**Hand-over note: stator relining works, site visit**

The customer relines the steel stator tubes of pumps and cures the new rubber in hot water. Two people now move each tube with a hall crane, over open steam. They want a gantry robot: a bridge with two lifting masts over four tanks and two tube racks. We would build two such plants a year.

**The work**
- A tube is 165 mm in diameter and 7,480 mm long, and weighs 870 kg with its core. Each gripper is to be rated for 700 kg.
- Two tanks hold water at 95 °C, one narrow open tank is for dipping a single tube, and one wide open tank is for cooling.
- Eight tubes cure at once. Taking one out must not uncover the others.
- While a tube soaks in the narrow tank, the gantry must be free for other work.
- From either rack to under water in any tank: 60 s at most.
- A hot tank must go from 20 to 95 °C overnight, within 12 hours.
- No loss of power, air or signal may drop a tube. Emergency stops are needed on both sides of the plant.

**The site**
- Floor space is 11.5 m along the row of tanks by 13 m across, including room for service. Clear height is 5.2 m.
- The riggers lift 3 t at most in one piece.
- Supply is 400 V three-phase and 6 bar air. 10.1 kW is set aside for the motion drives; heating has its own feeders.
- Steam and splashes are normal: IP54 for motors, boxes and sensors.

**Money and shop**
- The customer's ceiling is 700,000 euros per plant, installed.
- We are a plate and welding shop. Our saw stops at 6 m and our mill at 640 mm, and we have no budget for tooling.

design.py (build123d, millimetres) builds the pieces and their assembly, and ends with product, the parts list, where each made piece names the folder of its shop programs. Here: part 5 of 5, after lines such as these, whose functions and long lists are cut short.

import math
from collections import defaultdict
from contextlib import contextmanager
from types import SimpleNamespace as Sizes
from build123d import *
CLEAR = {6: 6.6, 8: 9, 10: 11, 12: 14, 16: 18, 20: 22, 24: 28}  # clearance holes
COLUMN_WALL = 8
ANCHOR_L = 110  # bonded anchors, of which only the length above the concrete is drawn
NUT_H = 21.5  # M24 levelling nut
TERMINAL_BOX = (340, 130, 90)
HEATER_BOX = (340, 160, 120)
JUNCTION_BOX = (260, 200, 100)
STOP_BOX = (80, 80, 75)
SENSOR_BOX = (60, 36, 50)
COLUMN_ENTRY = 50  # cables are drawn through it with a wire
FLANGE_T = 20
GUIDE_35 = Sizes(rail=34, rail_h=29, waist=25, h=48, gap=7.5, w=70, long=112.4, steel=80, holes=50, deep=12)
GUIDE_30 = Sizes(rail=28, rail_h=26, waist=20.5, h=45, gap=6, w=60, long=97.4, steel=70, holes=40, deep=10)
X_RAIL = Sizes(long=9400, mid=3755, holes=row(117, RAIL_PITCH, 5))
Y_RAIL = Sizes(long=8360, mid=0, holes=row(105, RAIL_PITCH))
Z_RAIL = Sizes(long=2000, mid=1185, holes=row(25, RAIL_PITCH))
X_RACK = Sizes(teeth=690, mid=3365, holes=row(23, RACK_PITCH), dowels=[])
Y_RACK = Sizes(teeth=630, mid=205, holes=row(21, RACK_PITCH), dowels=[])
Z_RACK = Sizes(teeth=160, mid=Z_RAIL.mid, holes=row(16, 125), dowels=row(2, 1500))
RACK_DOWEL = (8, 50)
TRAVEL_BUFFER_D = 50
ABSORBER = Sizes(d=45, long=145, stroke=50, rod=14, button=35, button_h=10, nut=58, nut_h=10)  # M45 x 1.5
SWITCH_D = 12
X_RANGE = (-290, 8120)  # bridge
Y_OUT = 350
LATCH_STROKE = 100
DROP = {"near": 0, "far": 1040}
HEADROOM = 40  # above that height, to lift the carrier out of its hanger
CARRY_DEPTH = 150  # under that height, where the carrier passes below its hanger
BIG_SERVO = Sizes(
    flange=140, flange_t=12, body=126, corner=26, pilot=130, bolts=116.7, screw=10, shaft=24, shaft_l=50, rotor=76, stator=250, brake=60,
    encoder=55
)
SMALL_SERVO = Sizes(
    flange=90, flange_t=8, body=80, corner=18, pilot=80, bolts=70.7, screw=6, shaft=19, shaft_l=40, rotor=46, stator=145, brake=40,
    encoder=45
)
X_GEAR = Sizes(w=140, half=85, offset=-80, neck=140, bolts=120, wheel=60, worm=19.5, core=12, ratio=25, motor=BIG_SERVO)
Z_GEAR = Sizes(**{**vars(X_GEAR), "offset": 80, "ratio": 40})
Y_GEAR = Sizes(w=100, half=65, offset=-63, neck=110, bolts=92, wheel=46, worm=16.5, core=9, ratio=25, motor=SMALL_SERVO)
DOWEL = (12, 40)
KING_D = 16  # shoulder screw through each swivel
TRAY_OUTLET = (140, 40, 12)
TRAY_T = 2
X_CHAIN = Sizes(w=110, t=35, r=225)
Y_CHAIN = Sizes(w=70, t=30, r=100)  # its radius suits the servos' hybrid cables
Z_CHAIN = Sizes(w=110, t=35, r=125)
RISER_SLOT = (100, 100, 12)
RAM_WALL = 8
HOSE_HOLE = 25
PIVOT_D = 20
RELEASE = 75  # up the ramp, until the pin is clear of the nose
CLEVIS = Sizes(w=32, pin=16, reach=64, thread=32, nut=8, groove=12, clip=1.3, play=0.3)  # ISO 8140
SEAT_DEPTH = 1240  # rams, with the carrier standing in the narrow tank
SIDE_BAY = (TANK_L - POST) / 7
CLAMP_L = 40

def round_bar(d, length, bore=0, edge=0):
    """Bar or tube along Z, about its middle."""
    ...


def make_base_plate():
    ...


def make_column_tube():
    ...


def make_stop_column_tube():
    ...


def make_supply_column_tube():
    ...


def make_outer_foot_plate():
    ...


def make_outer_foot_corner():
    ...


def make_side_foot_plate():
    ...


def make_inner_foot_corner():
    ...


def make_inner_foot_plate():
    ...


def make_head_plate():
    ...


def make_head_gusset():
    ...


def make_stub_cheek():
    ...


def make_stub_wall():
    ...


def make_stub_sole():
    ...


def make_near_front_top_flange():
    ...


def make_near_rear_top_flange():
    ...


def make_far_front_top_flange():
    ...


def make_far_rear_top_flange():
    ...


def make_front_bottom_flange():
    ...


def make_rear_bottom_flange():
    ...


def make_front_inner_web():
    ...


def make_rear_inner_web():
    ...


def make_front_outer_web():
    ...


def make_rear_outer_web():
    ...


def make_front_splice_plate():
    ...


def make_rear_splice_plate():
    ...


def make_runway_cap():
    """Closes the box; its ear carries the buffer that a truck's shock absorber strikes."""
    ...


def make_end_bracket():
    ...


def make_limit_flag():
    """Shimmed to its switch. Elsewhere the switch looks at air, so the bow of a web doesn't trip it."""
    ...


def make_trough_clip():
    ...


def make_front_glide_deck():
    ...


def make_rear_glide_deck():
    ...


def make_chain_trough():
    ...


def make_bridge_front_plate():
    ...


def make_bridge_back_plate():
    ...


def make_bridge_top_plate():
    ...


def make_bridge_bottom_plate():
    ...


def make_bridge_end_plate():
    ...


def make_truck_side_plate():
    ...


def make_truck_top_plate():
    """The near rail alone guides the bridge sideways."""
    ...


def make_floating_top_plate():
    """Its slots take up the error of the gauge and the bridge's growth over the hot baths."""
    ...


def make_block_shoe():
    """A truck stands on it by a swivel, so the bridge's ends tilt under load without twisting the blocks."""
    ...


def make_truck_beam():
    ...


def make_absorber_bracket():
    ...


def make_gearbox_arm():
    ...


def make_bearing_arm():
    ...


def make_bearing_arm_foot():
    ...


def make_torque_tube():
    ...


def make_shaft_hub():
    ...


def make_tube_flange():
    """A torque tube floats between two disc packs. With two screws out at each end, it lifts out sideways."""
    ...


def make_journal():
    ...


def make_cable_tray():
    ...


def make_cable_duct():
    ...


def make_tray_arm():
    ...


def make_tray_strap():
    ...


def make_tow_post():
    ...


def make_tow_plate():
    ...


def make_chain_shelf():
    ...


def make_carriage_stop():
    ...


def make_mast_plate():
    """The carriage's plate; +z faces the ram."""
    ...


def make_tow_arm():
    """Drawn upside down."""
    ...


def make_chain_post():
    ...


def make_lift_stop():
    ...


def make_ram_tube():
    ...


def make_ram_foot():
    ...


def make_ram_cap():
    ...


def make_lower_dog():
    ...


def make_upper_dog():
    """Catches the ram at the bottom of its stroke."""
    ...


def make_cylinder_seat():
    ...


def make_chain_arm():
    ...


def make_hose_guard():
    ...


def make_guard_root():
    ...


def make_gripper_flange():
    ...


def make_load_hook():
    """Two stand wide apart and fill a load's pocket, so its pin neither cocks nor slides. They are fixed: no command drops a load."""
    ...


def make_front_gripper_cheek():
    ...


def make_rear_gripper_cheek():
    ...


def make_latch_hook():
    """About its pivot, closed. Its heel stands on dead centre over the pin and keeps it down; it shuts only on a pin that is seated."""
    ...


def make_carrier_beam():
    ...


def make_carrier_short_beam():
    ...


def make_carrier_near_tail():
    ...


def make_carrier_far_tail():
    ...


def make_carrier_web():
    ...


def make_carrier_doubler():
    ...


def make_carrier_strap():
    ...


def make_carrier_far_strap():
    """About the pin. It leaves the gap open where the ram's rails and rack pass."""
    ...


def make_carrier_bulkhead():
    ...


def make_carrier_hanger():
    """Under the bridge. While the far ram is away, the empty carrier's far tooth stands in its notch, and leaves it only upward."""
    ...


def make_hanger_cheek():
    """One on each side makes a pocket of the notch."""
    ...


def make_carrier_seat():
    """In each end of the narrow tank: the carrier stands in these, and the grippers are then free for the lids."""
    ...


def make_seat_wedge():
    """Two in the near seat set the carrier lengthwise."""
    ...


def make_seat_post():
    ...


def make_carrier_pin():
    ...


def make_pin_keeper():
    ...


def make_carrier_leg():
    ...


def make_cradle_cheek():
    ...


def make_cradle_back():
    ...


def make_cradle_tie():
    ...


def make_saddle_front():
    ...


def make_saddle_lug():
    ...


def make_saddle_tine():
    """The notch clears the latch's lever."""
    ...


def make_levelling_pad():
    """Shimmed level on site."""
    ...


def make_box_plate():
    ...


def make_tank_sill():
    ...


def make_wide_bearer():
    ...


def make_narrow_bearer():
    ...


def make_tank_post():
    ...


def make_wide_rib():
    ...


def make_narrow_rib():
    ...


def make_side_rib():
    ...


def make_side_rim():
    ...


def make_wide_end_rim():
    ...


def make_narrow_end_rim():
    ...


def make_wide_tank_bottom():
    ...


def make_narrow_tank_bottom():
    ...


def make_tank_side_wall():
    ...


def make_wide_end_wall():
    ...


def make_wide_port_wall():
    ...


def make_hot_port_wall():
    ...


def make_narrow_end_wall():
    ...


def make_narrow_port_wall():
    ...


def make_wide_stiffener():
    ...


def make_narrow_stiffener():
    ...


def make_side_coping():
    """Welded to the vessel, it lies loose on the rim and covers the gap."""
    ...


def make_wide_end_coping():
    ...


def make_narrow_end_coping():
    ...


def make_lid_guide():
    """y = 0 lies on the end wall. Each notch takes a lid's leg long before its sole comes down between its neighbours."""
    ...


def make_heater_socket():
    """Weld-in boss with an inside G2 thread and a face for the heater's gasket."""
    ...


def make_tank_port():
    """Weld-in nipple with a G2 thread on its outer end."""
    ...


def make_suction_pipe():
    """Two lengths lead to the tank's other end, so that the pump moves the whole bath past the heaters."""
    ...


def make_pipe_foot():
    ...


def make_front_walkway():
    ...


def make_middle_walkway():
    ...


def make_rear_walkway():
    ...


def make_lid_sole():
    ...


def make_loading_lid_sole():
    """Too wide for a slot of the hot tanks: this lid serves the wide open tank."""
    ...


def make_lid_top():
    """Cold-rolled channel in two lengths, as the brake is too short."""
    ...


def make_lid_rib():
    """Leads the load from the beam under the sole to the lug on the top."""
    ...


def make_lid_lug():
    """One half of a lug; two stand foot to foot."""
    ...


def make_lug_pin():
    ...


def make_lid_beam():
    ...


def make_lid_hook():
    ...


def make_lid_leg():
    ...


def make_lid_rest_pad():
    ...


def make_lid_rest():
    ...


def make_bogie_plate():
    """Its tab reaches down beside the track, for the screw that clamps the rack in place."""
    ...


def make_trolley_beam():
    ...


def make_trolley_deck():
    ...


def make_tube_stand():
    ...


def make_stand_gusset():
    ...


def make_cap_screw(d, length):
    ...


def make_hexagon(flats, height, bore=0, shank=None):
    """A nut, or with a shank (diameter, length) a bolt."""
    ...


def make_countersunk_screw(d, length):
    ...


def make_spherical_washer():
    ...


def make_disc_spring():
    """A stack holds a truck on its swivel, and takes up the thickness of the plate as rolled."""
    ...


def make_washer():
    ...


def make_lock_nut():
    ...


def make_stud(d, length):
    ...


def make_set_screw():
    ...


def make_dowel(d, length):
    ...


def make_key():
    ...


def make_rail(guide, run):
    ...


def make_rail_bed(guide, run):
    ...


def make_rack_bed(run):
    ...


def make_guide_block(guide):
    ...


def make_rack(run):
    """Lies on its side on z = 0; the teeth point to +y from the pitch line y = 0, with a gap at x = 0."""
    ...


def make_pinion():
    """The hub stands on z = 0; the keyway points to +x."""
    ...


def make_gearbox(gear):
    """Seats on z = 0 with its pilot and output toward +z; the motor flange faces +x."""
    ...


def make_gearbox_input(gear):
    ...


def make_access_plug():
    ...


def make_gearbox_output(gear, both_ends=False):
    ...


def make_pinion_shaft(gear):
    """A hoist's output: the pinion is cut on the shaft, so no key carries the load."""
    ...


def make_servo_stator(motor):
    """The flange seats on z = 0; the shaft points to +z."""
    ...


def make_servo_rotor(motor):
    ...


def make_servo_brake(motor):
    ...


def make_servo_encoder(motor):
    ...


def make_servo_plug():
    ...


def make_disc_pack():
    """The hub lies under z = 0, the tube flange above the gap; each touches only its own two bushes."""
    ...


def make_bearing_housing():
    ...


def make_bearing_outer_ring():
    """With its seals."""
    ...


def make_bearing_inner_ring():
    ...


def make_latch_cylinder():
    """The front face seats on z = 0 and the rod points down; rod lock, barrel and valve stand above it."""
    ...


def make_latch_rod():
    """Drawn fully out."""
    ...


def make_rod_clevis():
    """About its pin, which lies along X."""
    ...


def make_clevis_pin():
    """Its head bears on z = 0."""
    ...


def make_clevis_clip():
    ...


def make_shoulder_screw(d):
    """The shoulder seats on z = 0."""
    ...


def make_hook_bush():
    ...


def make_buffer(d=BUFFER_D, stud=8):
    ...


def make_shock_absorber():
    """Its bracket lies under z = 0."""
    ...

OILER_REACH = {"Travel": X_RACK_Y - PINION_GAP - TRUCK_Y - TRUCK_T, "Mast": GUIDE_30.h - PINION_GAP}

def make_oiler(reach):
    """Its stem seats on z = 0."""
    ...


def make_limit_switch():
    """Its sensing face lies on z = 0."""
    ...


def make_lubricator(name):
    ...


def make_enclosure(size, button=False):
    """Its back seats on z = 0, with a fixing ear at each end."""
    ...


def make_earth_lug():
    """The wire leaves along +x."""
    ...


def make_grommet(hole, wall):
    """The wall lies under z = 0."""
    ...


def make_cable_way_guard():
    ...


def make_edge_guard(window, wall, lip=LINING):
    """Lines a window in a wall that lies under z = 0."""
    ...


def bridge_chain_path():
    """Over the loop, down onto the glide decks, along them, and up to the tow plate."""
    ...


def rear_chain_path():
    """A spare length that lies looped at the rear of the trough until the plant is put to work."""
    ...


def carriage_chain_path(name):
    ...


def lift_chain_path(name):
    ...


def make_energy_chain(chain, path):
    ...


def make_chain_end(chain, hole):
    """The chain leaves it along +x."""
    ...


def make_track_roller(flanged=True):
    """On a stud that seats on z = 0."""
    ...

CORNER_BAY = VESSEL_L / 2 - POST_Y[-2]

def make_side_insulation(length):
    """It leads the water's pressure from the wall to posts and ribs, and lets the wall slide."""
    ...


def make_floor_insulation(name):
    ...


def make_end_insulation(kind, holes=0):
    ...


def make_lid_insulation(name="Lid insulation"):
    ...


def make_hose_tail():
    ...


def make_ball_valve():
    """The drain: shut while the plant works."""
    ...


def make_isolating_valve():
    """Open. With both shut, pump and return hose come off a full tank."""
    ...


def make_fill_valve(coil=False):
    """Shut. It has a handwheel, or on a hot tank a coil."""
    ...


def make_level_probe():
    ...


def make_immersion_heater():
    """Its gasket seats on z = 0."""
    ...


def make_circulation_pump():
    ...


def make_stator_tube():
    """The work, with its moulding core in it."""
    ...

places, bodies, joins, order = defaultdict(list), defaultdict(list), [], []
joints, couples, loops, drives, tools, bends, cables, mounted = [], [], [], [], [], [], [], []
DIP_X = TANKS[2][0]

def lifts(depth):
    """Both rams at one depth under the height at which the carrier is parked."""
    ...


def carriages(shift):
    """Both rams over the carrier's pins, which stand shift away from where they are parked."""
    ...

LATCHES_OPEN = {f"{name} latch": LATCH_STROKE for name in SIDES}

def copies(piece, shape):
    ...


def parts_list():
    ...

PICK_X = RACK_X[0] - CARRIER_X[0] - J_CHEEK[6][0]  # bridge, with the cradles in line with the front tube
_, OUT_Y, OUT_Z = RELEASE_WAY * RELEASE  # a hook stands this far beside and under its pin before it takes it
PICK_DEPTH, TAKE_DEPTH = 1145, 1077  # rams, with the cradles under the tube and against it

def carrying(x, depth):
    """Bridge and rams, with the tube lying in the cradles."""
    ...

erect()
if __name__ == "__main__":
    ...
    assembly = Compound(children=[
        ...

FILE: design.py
        *copies("Nut M16", make_hexagon(24, 14.8, 16)),  # Nut M16
        *copies("Bogie plate", make_bogie_plate()),  # Bogie plate
        *copies("Trolley beam", make_trolley_beam()),  # Trolley beam
        *copies("Trolley deck", make_trolley_deck()),  # Trolley deck
        *copies("Tube stand", make_tube_stand()),  # Tube stand
        *copies("Stand gusset", make_stand_gusset()),  # Stand gusset
        *copies("Track roller", make_track_roller()),  # Track roller
        *copies("Plain track roller", make_track_roller(flanged=False)),  # Plain track roller
        *copies("Clamp screw", make_cap_screw(12, CLAMP_L)),  # Clamp screw
        *copies("Stator tube", make_stator_tube()),  # Stator tube
        *copies("Tank sill", make_tank_sill()),  # Tank sill
        *copies("Wide bearer", make_wide_bearer()),  # Wide bearer
        *copies("Levelling pad", make_levelling_pad()),  # Levelling pad
        *copies("Wide tank bottom", make_wide_tank_bottom()),  # Wide tank bottom
        *copies("Tank side wall", make_tank_side_wall()),  # Tank side wall
        *copies("Wide end wall", make_wide_end_wall()),  # Wide end wall
        *copies("Hot port wall", make_hot_port_wall()),  # Hot port wall
        *copies("Tank post", make_tank_post()),  # Tank post
        *copies("Wide rib", make_wide_rib()),  # Wide rib
        *copies("Side rib", make_side_rib()),  # Side rib
        *copies("Wide stiffener", make_wide_stiffener()),  # Wide stiffener
        *copies("Lid guide", make_lid_guide()),  # Lid guide
        *copies("Side rim", make_side_rim()),  # Side rim
        *copies("Wide end rim", make_wide_end_rim()),  # Wide end rim
        *copies("Side coping", make_side_coping()),  # Side coping
        *copies("Wide end coping", make_wide_end_coping()),  # Wide end coping
        *copies("Tank port", make_tank_port()),  # Tank port
        *copies("Heater socket", make_heater_socket()),  # Heater socket
        *copies("Box plate", make_box_plate()),  # Box plate
        *copies("Pipe foot", make_pipe_foot()),  # Pipe foot
        *copies("Suction pipe", make_suction_pipe()),  # Suction pipe
        *copies("Side insulation", make_side_insulation(SIDE_BAY)),  # Side insulation
        *copies("Corner insulation", make_side_insulation(CORNER_BAY)),  # Corner insulation
        *copies("Long floor insulation", make_floor_insulation("Long")),  # Long floor insulation
        *copies("Short floor insulation", make_floor_insulation("Short")),  # Short floor insulation
        *copies("Wide end insulation", make_end_insulation("Wide")),  # Wide end insulation
        *copies("Wide port insulation", make_end_insulation("Wide", 1)),  # Wide port insulation
        *copies("Wide twin port insulation", make_end_insulation("Wide", 2)),  # Wide twin port insulation
        *copies("Ball valve", make_ball_valve()),  # Ball valve
        *copies("Isolating valve", make_isolating_valve()),  # Isolating valve
        *copies("Fill valve", make_fill_valve()),  # Fill valve
        *copies("Make-up valve", make_fill_valve(coil=True)),  # Make-up valve
        *copies("Level transmitter", make_level_probe()),  # Level transmitter
        *copies("Dry-run switch", make_level_probe()),  # Dry-run switch
        *copies("Hose tail", make_hose_tail()),  # Hose tail
        *copies("Circulation pump", make_circulation_pump()),  # Circulation pump
        *copies("Immersion heater", make_immersion_heater()),  # Immersion heater
        *copies("Heater box", make_enclosure(HEATER_BOX, button=True)),  # Heater box
        *copies("Terminal box", make_enclosure(TERMINAL_BOX)),  # Terminal box
        *copies("Thread-locked screw M6x12", make_cap_screw(6, 12)),  # Thread-locked screw M6x12
        *copies("Earth lug", make_earth_lug()),  # Earth lug
        *copies("Earth screw", make_cap_screw(6, 10)),  # Earth screw
        *copies("Narrow bearer", make_narrow_bearer()),  # Narrow bearer
        *copies("Narrow tank bottom", make_narrow_tank_bottom()),  # Narrow tank bottom
        *copies("Narrow end wall", make_narrow_end_wall()),  # Narrow end wall
        *copies("Narrow port wall", make_narrow_port_wall()),  # Narrow port wall
        *copies("Narrow rib", make_narrow_rib()),  # Narrow rib
        *copies("Narrow end rim", make_narrow_end_rim()),  # Narrow end rim
        *copies("Narrow stiffener", make_narrow_stiffener()),  # Narrow stiffener
        *copies("Narrow end coping", make_narrow_end_coping()),  # Narrow end coping
        *copies("Seat post", make_seat_post()),  # Seat post
        *copies("Carrier seat", make_carrier_seat()),  # Carrier seat
        *copies("Seat wedge", make_seat_wedge()),  # Seat wedge
        *copies("Narrow end insulation", make_end_insulation("Narrow")),  # Narrow end insulation
        *copies("Narrow port insulation", make_end_insulation("Narrow", 1)),  # Narrow port insulation
        *copies("Narrow twin port insulation", make_end_insulation("Narrow", 2)),  # Narrow twin port insulation
        *copies("Wide port wall", make_wide_port_wall()),  # Wide port wall
        *copies("Front walkway", make_front_walkway()),  # Front walkway
        *copies("Middle walkway", make_middle_walkway()),  # Middle walkway
        *copies("Rear walkway", make_rear_walkway()),  # Rear walkway
        *copies("Lid sole", make_lid_sole()),  # Lid sole
        *copies("Lid beam", make_lid_beam()),  # Lid beam
        *copies("Lid hook", make_lid_hook()),  # Lid hook
        *copies("Lid leg", make_lid_leg()),  # Lid leg
        *copies("Lid rib", make_lid_rib()),  # Lid rib
        *copies("Lid insulation", make_lid_insulation()),  # Lid insulation
        *copies("Lid top", make_lid_top()),  # Lid top
        *copies("Lid lug", make_lid_lug()),  # Lid lug
        *copies("Lug pin", make_lug_pin()),  # Lug pin
        *copies("Lid end insulation", make_lid_insulation("Lid end insulation")),  # Lid end insulation
        *copies("Lid rest", make_lid_rest()),  # Lid rest
        *copies("Lid rest pad", make_lid_rest_pad()),  # Lid rest pad
        *copies("Anchor stud", make_stud(24, ANCHOR_L)),  # Anchor stud
        *copies("Nut M24", make_hexagon(36, NUT_H, 24)),  # Nut M24
        *copies("Washer", make_washer()),  # Washer
        *copies("Base plate", make_base_plate()),  # Base plate
        *copies("Stop column tube", make_stop_column_tube()),  # Stop column tube
        *copies("Outer foot plate", make_outer_foot_plate()),  # Outer foot plate
        *copies("Inner foot plate", make_inner_foot_plate()),  # Inner foot plate
        *copies("Side foot plate", make_side_foot_plate()),  # Side foot plate
        *copies("Outer foot corner", make_outer_foot_corner()),  # Outer foot corner
        *copies("Inner foot corner", make_inner_foot_corner()),  # Inner foot corner
        *copies("Head plate", make_head_plate()),  # Head plate
        *copies("Head gusset", make_head_gusset()),  # Head gusset
        *copies("Supply column tube", make_supply_column_tube()),  # Supply column tube

        *copies("Front bottom flange", make_front_bottom_flange()),  # Front bottom flange
        *copies("Front inner web", make_front_inner_web()),  # Front inner web
        *copies("Front outer web", make_front_outer_web()),  # Front outer web
        *copies("Near front top flange", make_near_front_top_flange()),  # Near front top flange
        *copies("Front splice plate", make_front_splice_plate()),  # Front splice plate
        *copies("Rear bottom flange", make_rear_bottom_flange()),  # Rear bottom flange
        *copies("Rear inner web", make_rear_inner_web()),  # Rear inner web
        *copies("Rear outer web", make_rear_outer_web()),  # Rear outer web
        *copies("Near rear top flange", make_near_rear_top_flange()),  # Near rear top flange
        *copies("Rear splice plate", make_rear_splice_plate()),  # Rear splice plate
        *copies("Bolt M20x45", make_hexagon(30, 12.5, shank=(20, 45))),  # Bolt M20x45
        *copies("Runway cap", make_runway_cap()),  # Runway cap
        *copies("End bracket", make_end_bracket()),  # End bracket
        *copies("Trough clip", make_trough_clip()),  # Trough clip
        *copies("Cable way guard", make_cable_way_guard()),  # Cable way guard
        *copies("Limit flag", make_limit_flag()),  # Limit flag
        *copies("Thread-locked screw M6x45", make_cap_screw(6, 45)),  # Thread-locked screw M6x45
        *copies("Travel rail bed", make_rail_bed(GUIDE_35, X_RAIL)),  # Travel rail bed
        *copies("Travel rail", make_rail(GUIDE_35, X_RAIL)),  # Travel rail
        *copies("Guide block 35", make_guide_block(GUIDE_35)),  # Guide block 35
        *copies("Thread-locked screw M8x35", make_cap_screw(8, 35)),  # Thread-locked screw M8x35
        *copies("Block shoe", make_block_shoe()),  # Block shoe
        *copies("Spherical washer", make_spherical_washer()),  # Spherical washer
        *copies("Thread-locked screw M8x30", make_cap_screw(8, 30)),  # Thread-locked screw M8x30
        *copies("Travel buffer", make_buffer(TRAVEL_BUFFER_D, 10)),  # Travel buffer
        *copies("Stub wall", make_stub_wall()),  # Stub wall
        *copies("Stub cheek", make_stub_cheek()),  # Stub cheek
        *copies("Stub sole", make_stub_sole()),  # Stub sole
        *copies("Column tube", make_column_tube()),  # Column tube
        *copies("Far front top flange", make_far_front_top_flange()),  # Far front top flange
        *copies("Far rear top flange", make_far_rear_top_flange()),  # Far rear top flange
        *copies("Bridge bottom plate", make_bridge_bottom_plate()),  # Bridge bottom plate
        *copies("Bridge front plate", make_bridge_front_plate()),  # Bridge front plate
        *copies("Bridge back plate", make_bridge_back_plate()),  # Bridge back plate
        *copies("Bridge top plate", make_bridge_top_plate()),  # Bridge top plate
        *copies("Bridge end plate", make_bridge_end_plate()),  # Bridge end plate
        *copies("Gearbox arm", make_gearbox_arm()),  # Gearbox arm
        *copies("Tray arm", make_tray_arm()),  # Tray arm
        *copies("Cable duct", make_cable_duct()),  # Cable duct
        *copies("Cable tray", make_cable_tray()),  # Cable tray
        *copies("Tray strap", make_tray_strap()),  # Tray strap
        *copies("Carriage stop", make_carriage_stop()),  # Carriage stop
        *copies("Buffer", make_buffer()),  # Buffer
        *copies("Tray edge guard", make_edge_guard(TRAY_OUTLET, TRAY_T)),  # Tray edge guard
        *copies("Cross rail bed", make_rail_bed(GUIDE_30, Y_RAIL)),  # Cross rail bed
        *copies("Cross rail", make_rail(GUIDE_30, Y_RAIL)),  # Cross rail
        *copies("Thread-locked screw M8x25", make_cap_screw(8, 25)),  # Thread-locked screw M8x25
        *copies("Guide block 30", make_guide_block(GUIDE_30)),  # Guide block 30
        *copies("Cross rack bed", make_rack_bed(Y_RACK)),  # Cross rack bed
        *copies("Cross rack", make_rack(Y_RACK)),  # Cross rack
        *copies("Thread-locked screw M8x45", make_cap_screw(8, 45)),  # Thread-locked screw M8x45
        *copies("Travel gearbox", make_gearbox(X_GEAR)),  # Travel gearbox
        *copies("Travel gearbox output", make_gearbox_output(X_GEAR, both_ends=True)),  # Travel gearbox output
        *copies("Travel gearbox input", make_gearbox_input(X_GEAR)),  # Travel gearbox input
        *copies("Travel servo stator", make_servo_stator(BIG_SERVO)),  # Travel servo stator
        *copies("Travel servo rotor", make_servo_rotor(BIG_SERVO)),  # Travel servo rotor
        *copies("Travel servo brake", make_servo_brake(BIG_SERVO)),  # Travel servo brake
        *copies("Travel servo encoder", make_servo_encoder(BIG_SERVO)),  # Travel servo encoder
        *copies("Thread-locked screw M10x25", make_cap_screw(10, 25)),  # Thread-locked screw M10x25
        *copies("Thread-locked screw M6x16", make_cap_screw(6, 16)),  # Thread-locked screw M6x16
        *copies("Access plug", make_access_plug()),  # Access plug
        *copies("Servo plug", make_servo_plug()),  # Servo plug
        *copies("Thread-locked screw M10x160", make_cap_screw(10, 160)),  # Thread-locked screw M10x160
        *copies("Key", make_key()),  # Key
        *copies("Torque tube", make_torque_tube()),  # Torque tube
        *copies("Tube flange", make_tube_flange()),  # Tube flange
        *copies("Disc pack", make_disc_pack()),  # Disc pack
        *copies("Shaft hub", make_shaft_hub()),  # Shaft hub
        *copies("Thread-locked screw M8x20", make_cap_screw(8, 20)),  # Thread-locked screw M8x20
        *copies("Thread-locked set screw", make_set_screw()),  # Thread-locked set screw
        *copies("Bearing arm foot", make_bearing_arm_foot()),  # Bearing arm foot
        *copies("Bearing arm", make_bearing_arm()),  # Bearing arm
        *copies("Bearing housing", make_bearing_housing()),  # Bearing housing
        *copies("Bearing outer ring", make_bearing_outer_ring()),  # Bearing outer ring
        *copies("Bearing inner ring", make_bearing_inner_ring()),  # Bearing inner ring
        *copies("Thread-locked screw M12x45", make_cap_screw(12, 45)),  # Thread-locked screw M12x45
        *copies("Thread-locked screw M12x70", make_cap_screw(12, 70)),  # Thread-locked screw M12x70
        *copies("Nut M12", make_hexagon(18, 10.8, 12)),  # Nut M12
        *copies("Journal", make_journal()),  # Journal
        *copies("Truck side plate", make_truck_side_plate()),  # Truck side plate
        *copies("Truck top plate", make_truck_top_plate()),  # Truck top plate
        *copies("Floating top plate", make_floating_top_plate()),  # Floating top plate
        *copies("Truck beam", make_truck_beam()),  # Truck beam
        *copies("Absorber bracket", make_absorber_bracket()),  # Absorber bracket
        *copies("Shock absorber", make_shock_absorber()),  # Shock absorber
        *copies("Absorber nut", round_bar(ABSORBER.nut, ABSORBER.nut_h, ABSORBER.d)),  # Absorber nut
        *copies("Travel oiler", make_oiler(OILER_REACH["Travel"])),  # Travel oiler
        *copies("Tow post", make_tow_post()),  # Tow post
        *copies("Tow plate", make_tow_plate()),  # Tow plate
        *copies("Limit switch", make_limit_switch()),  # Limit switch
        *copies("Switch nut", make_hexagon(18, 6, SWITCH_D)),  # Switch nut
        *copies("Pinion", make_pinion()),  # Pinion
        *copies("Dowel", make_dowel(*DOWEL)),  # Dowel
        *copies("Thread-locked screw M16x40", make_cap_screw(16, 40)),  # Thread-locked screw M16x40
        *copies("Near lubricator", make_lubricator("near")),  # Near lubricator
        *copies("Far lubricator", make_lubricator("far")),  # Far lubricator
        *copies("Mast plate", make_mast_plate()),  # Mast plate
        *copies("Mast oiler", make_oiler(OILER_REACH["Mast"])),  # Mast oiler
        *copies("Mast lubricator", make_lubricator("mast")),  # Mast lubricator
        *copies("Cross gearbox", make_gearbox(Y_GEAR)),  # Cross gearbox
        *copies("Cross gearbox output", make_gearbox_output(Y_GEAR)),  # Cross gearbox output
        *copies("Cross gearbox input", make_gearbox_input(Y_GEAR)),  # Cross gearbox input
        *copies("Cross servo stator", make_servo_stator(SMALL_SERVO)),  # Cross servo stator
        *copies("Cross servo rotor", make_servo_rotor(SMALL_SERVO)),  # Cross servo rotor
        *copies("Cross servo brake", make_servo_brake(SMALL_SERVO)),  # Cross servo brake
        *copies("Cross servo encoder", make_servo_encoder(SMALL_SERVO)),  # Cross servo encoder
        *copies("Thread-locked screw M10x120", make_cap_screw(10, 120)),  # Thread-locked screw M10x120
        *copies("Ram tube", make_ram_tube()),  # Ram tube
        *copies("Ram foot", make_ram_foot()),  # Ram foot
        *copies("Ram cap", make_ram_cap()),  # Ram cap
        *copies("Lower dog", make_lower_dog()),  # Lower dog
        *copies("Upper dog", make_upper_dog()),  # Upper dog
        *copies("Cylinder seat", make_cylinder_seat()),  # Cylinder seat
        *copies("Chain arm", make_chain_arm()),  # Chain arm
        *copies("Grommet", make_grommet(HOSE_HOLE, RAM_WALL)),  # Grommet
        *copies("Lift rail bed", make_rail_bed(GUIDE_30, Z_RAIL)),  # Lift rail bed
        *copies("Lift rail", make_rail(GUIDE_30, Z_RAIL)),  # Lift rail
        *copies("Lift rack bed", make_rack_bed(Z_RACK)),  # Lift rack bed
        *copies("Lift rack", make_rack(Z_RACK)),  # Lift rack
        *copies("Rack dowel", make_dowel(*RACK_DOWEL)),  # Rack dowel
        *copies("Lift stop", make_lift_stop()),  # Lift stop
        *copies("Thread-locked screw M10x80", make_cap_screw(10, 80)),  # Thread-locked screw M10x80
        *copies("Latch cylinder", make_latch_cylinder()),  # Latch cylinder
        *copies("Latch rod", make_latch_rod()),  # Latch rod
        *copies("Rod nut", make_hexagon(24, CLEVIS.nut, 16)),  # Rod nut
        *copies("Rod clevis", make_rod_clevis()),  # Rod clevis
        *copies("Gripper flange", make_gripper_flange()),  # Gripper flange
        *copies("Front gripper cheek", make_front_gripper_cheek()),  # Front gripper cheek
        *copies("Rear gripper cheek", make_rear_gripper_cheek()),  # Rear gripper cheek
        *copies("Load hook", make_load_hook()),  # Load hook
        *copies("Latch hook", make_latch_hook()),  # Latch hook
        *copies("Hook bush", make_hook_bush()),  # Hook bush
        *copies("Thread-locked shoulder screw", make_shoulder_screw(PIVOT_D)),  # Thread-locked shoulder screw
        *copies("Thread-locked stainless screw M16x40", make_cap_screw(16, 40)),  # Thread-locked stainless screw M16x40
        *copies("Clevis pin", make_clevis_pin()),  # Clevis pin
        *copies("Clevis clip", make_clevis_clip()),  # Clevis clip
        *copies("Lift gearbox", make_gearbox(Z_GEAR)),  # Lift gearbox
        *copies("Lift gearbox output", make_pinion_shaft(Z_GEAR)),  # Lift gearbox output
        *copies("Lift gearbox input", make_gearbox_input(Z_GEAR)),  # Lift gearbox input
        *copies("Lift servo stator", make_servo_stator(BIG_SERVO)),  # Lift servo stator
        *copies("Lift servo rotor", make_servo_rotor(BIG_SERVO)),  # Lift servo rotor
        *copies("Lift servo brake", make_servo_brake(BIG_SERVO)),  # Lift servo brake
        *copies("Lift servo encoder", make_servo_encoder(BIG_SERVO)),  # Lift servo encoder
        *copies("Chain post", make_chain_post()),  # Chain post
        *copies("Thread-locked screw M8x16", make_cap_screw(8, 16)),  # Thread-locked screw M8x16
        *copies("Near lift chain", make_energy_chain(Z_CHAIN, lift_chain_path("near"))),  # Near lift chain
        *copies("Lift chain fixed end", make_chain_end(Z_CHAIN, CLEAR[6])),  # Lift chain fixed end
        *copies("Lift chain towed end", make_chain_end(Z_CHAIN, 6)),  # Lift chain towed end
        *copies("Chain shelf", make_chain_shelf()),  # Chain shelf
        *copies("Near cross chain", make_energy_chain(Y_CHAIN, carriage_chain_path("near"))),  # Near cross chain
        *copies("Cross chain fixed end", make_chain_end(Y_CHAIN, CLEAR[6])),  # Cross chain fixed end
        *copies("Cross chain towed end", make_chain_end(Y_CHAIN, 6)),  # Cross chain towed end
        *copies("Lock nut", make_lock_nut()),  # Lock nut
        *copies("Tow arm", make_tow_arm()),  # Tow arm
        *copies("Guard root", make_guard_root()),  # Guard root
        *copies("Hose guard", make_hose_guard()),  # Hose guard
        *copies("Far lift chain", make_energy_chain(Z_CHAIN, lift_chain_path("far"))),  # Far lift chain
        *copies("Far cross chain", make_energy_chain(Y_CHAIN, carriage_chain_path("far"))),  # Far cross chain
        *copies("Junction box", make_enclosure(JUNCTION_BOX)),  # Junction box
        *copies("Slot sensor", make_enclosure(SENSOR_BOX)),  # Slot sensor
        *copies("Disc spring", make_disc_spring()),  # Disc spring
        *copies("Thread-locked king screw", make_shoulder_screw(KING_D)),  # Thread-locked king screw
        *copies("Travel rack bed", make_rack_bed(X_RACK)),  # Travel rack bed
        *copies("Travel rack", make_rack(X_RACK)),  # Travel rack
        *copies("Chain trough", make_chain_trough()),  # Chain trough
        *copies("Front glide deck", make_front_glide_deck()),  # Front glide deck
        *copies("Rear glide deck", make_rear_glide_deck()),  # Rear glide deck
        *copies("Riser edge guard", make_edge_guard(RISER_SLOT, FLANGE_T, lip=0)),  # Riser edge guard
        *copies("Travel chain", make_energy_chain(X_CHAIN, bridge_chain_path())),  # Travel chain
        *copies("Travel chain fixed end", make_chain_end(X_CHAIN, CLEAR[6])),  # Travel chain fixed end
        *copies("Travel chain towed end", make_chain_end(X_CHAIN, 6)),  # Travel chain towed end
        *copies("Rear chain", make_energy_chain(X_CHAIN, rear_chain_path())),  # Rear chain
        *copies("Column grommet", make_grommet(COLUMN_ENTRY, COLUMN_WALL)),  # Column grommet
        *copies("Emergency stop", make_enclosure(STOP_BOX, button=True)),  # Emergency stop
        *copies("Saddle front", make_saddle_front()),  # Saddle front
        *copies("Saddle tine", make_saddle_tine()),  # Saddle tine
        *copies("Saddle lug", make_saddle_lug()),  # Saddle lug
        *copies("Thread-locked countersunk screw M8x30", make_countersunk_screw(8, 30)),  # Thread-locked countersunk screw M8x30
        *copies("Pin keeper", make_pin_keeper()),  # Pin keeper
        *copies("Thread-locked stainless screw M8x16", make_cap_screw(8, 16)),  # Thread-locked stainless screw M8x16
        *copies("Loading lid sole", make_loading_lid_sole()),  # Loading lid sole
        *copies("Loading lid beam", make_lid_beam()),  # Loading lid beam
        *copies("Loading lid top", make_lid_top()),  # Loading lid top
        *copies("Loading lid lug", make_lid_lug()),  # Loading lid lug
        *copies("Carrier web", make_carrier_web()),  # Carrier web
        *copies("Carrier near tail", make_carrier_near_tail()),  # Carrier near tail
        *copies("Carrier beam", make_carrier_beam()),  # Carrier beam
        *copies("Carrier short beam", make_carrier_short_beam()),  # Carrier short beam
        *copies("Carrier far tail", make_carrier_far_tail()),  # Carrier far tail
        *copies("Carrier doubler", make_carrier_doubler()),  # Carrier doubler
        *copies("Carrier strap", make_carrier_strap()),  # Carrier strap
        *copies("Carrier far strap", make_carrier_far_strap()),  # Carrier far strap
        *copies("Carrier bulkhead", make_carrier_bulkhead()),  # Carrier bulkhead
        *copies("Carrier leg", make_carrier_leg()),  # Carrier leg
        *copies("Cradle back", make_cradle_back()),  # Cradle back
        *copies("Cradle cheek", make_cradle_cheek()),  # Cradle cheek
        *copies("Cradle tie", make_cradle_tie()),  # Cradle tie
        *copies("Carrier pin", make_carrier_pin()),  # Carrier pin
        *copies("Hanger foot", make_bearing_arm_foot()),  # Hanger foot
        *copies("Carrier hanger", make_carrier_hanger()),  # Carrier hanger
        *copies("Hanger cheek", make_hanger_cheek()),  # Hanger cheek
    ])

    product = {
        "name": "Gantry robot over vulcanizing tanks",
        "yearly": 2,
        "pieces": parts_list(),
        "bodies": dict(bodies),
        "joins": joins,
        "joints": joints,
        "couples": couples,
        "loops": loops,
        "bends": bends,
        "drives": drives,
        "tools": tools,
        # The cabinet with main switch, drives, PLC and safety controller stands apart; its leads end in the column's box and in the two
        #   heater boxes. Each feeder has its own breaker and an earth core there, each heater feeder a 30 mA RCD, the 24 V supply a 10 A
        #   fuse. The site's fence and door switches go to the safety controller.
        # 400 V 3~ 32 A, cabinet to the column's box: travel servo (drive 7 A, 18 A peak; own hybrid cable 4 x 2.5), two lift servos (6.5
        #   A, 12 A peak) and two cross servos (2 A, 6 A peak), by one 16 x 1.5 trunk to the junction box and a hybrid cable 4 x 1.5 to
        #   each keyed M23 plug.
        # 24 V 10 A, cabinet's supply, on 1.5 mm2 cores as far as each box: five spring brakes (0.8 A each, on their drive's protected brake
        #   output) and five absolute encoders (on their drive's feedback input), in the signal trunk and the hybrid cables. From the
        #   junction box, each through a 2 A fuse terminal of its own: five limit switches and the slot sensor (PLC inputs, 4 x 0.34 each),
        #   two latch valves (0.1 A, PLC outputs) with their reed switches (PLC inputs), 8 x 0.34 to each cylinder, beside its 6 bar hose.
        #   A lift takes load only with its latch signalled shut.
        # Four emergency stops, on both near columns and on both heater boxes at the far end, two channels each (4 x 0.75): the safety
        #   controller ramps the drives down, drops the brakes, cuts torque, and opens the contactors of heaters and pumps.
        # 400 V 3~ to each heater box: three heaters of 35 A (40 A breaker and contactor each, 4 x 10 and the Pt100 pair), pump 1.5 A (1.6 A
        #   motor starter; 4 x 1.5). Each heater contactor's coil is wired in series with the heater's cut-out and the dry-run switch, which
        #   sits 200 above the rods. 24 V through 2 A fuse terminals, 3 x 0.75 each: that switch, the level transmitter (PLC input) and the
        #   make-up valve (PLC output). 72 kW bring 6.9 m3 from 20 to 95 C in 9 hours. A fill gives 0.5 l/s, and an overflow passes 1.1.
        # Earth wires of 10 mm2 join column, bridge and both hot tanks to their boxes. Air hoses, return hoses and grease lines are
        #   listed as cables too
        "cables": cables,
        "order": order,
        "show": [
            {"move": {"far lift": DROP["far"] - OUT_Z, "far latch": LATCH_STROKE}, "seconds": 0.6},  # the far hooks come up beside their pin
            {"move": {"far carriage": carriages(-OUT_Y)["far carriage"]}, "seconds": 0.2},
            {"move": lifts(0) | carriages(0), "seconds": 0.2},  # and take it
            {"move": {"far latch": 0}, "seconds": 0.2},
            {"move": lifts(-HEADROOM), "seconds": 0.2},  # both rams lift the carrier out of its hanger
            {"move": {"bridge": X_RANGE[0]} | carriages(-Y_OUT), "seconds": 0.4},
            {"move": lifts(CARRY_DEPTH), "seconds": 0.2},
            {"move": carriages(0), "seconds": 0.4},  # over the tube
            {"move": lifts(PICK_DEPTH), "seconds": 0.6},
            {"move": {"bridge": PICK_X}, "seconds": 0.3},  # the cradles pass under the tube
            {"move": lifts(TAKE_DEPTH), "seconds": 0.2},
            {"move": carrying(PICK_X, TAKE_DEPTH - 130), "seconds": 0.2},
            {"move": carrying(PICK_X - 100, TAKE_DEPTH - 150), "seconds": 0.2},  # clear of the loading lid
            {"move": carrying(PICK_X - 100, CARRY_DEPTH), "seconds": 0.6},
            {"move": carrying(DIP_X, CARRY_DEPTH), "seconds": 1.4},
            {"move": carrying(DIP_X, SEAT_DEPTH), "seconds": 0.8},  # under water, with the legs in their seats
            {"move": LATCHES_OPEN, "seconds": 0.2},
            {"move": lifts(SEAT_DEPTH + OUT_Z) | carriages(-OUT_Y) | {"carrier": RELEASE}, "seconds": 0.3},  # both rams let go
        ],
        # Ram and bought lift rack are reamed together too
        "tolerances": {"together": [["Truck side plate", "Bridge end plate"], ["Front splice plate", "Rear splice plate"]]},
        "stands": False,
        "mounted": mounted,
        "spec": {
            "grams": 19600000,  # an estimate: 17 t dry, and 2.6 t of floor sheets
            "volts": 400,
            "watts": 10100,  # the five servos; each hot tank takes 72.6 kW from feeders of its own
            "ip": 54,  # motors, boxes and sensors; racks and rails lie open
            "hot": {f"Immersion heater-{n + 1}": 150 for n in range(len(places["Immersion heater"]))},  # their sheaths; the baths stay under boiling
        },
    }
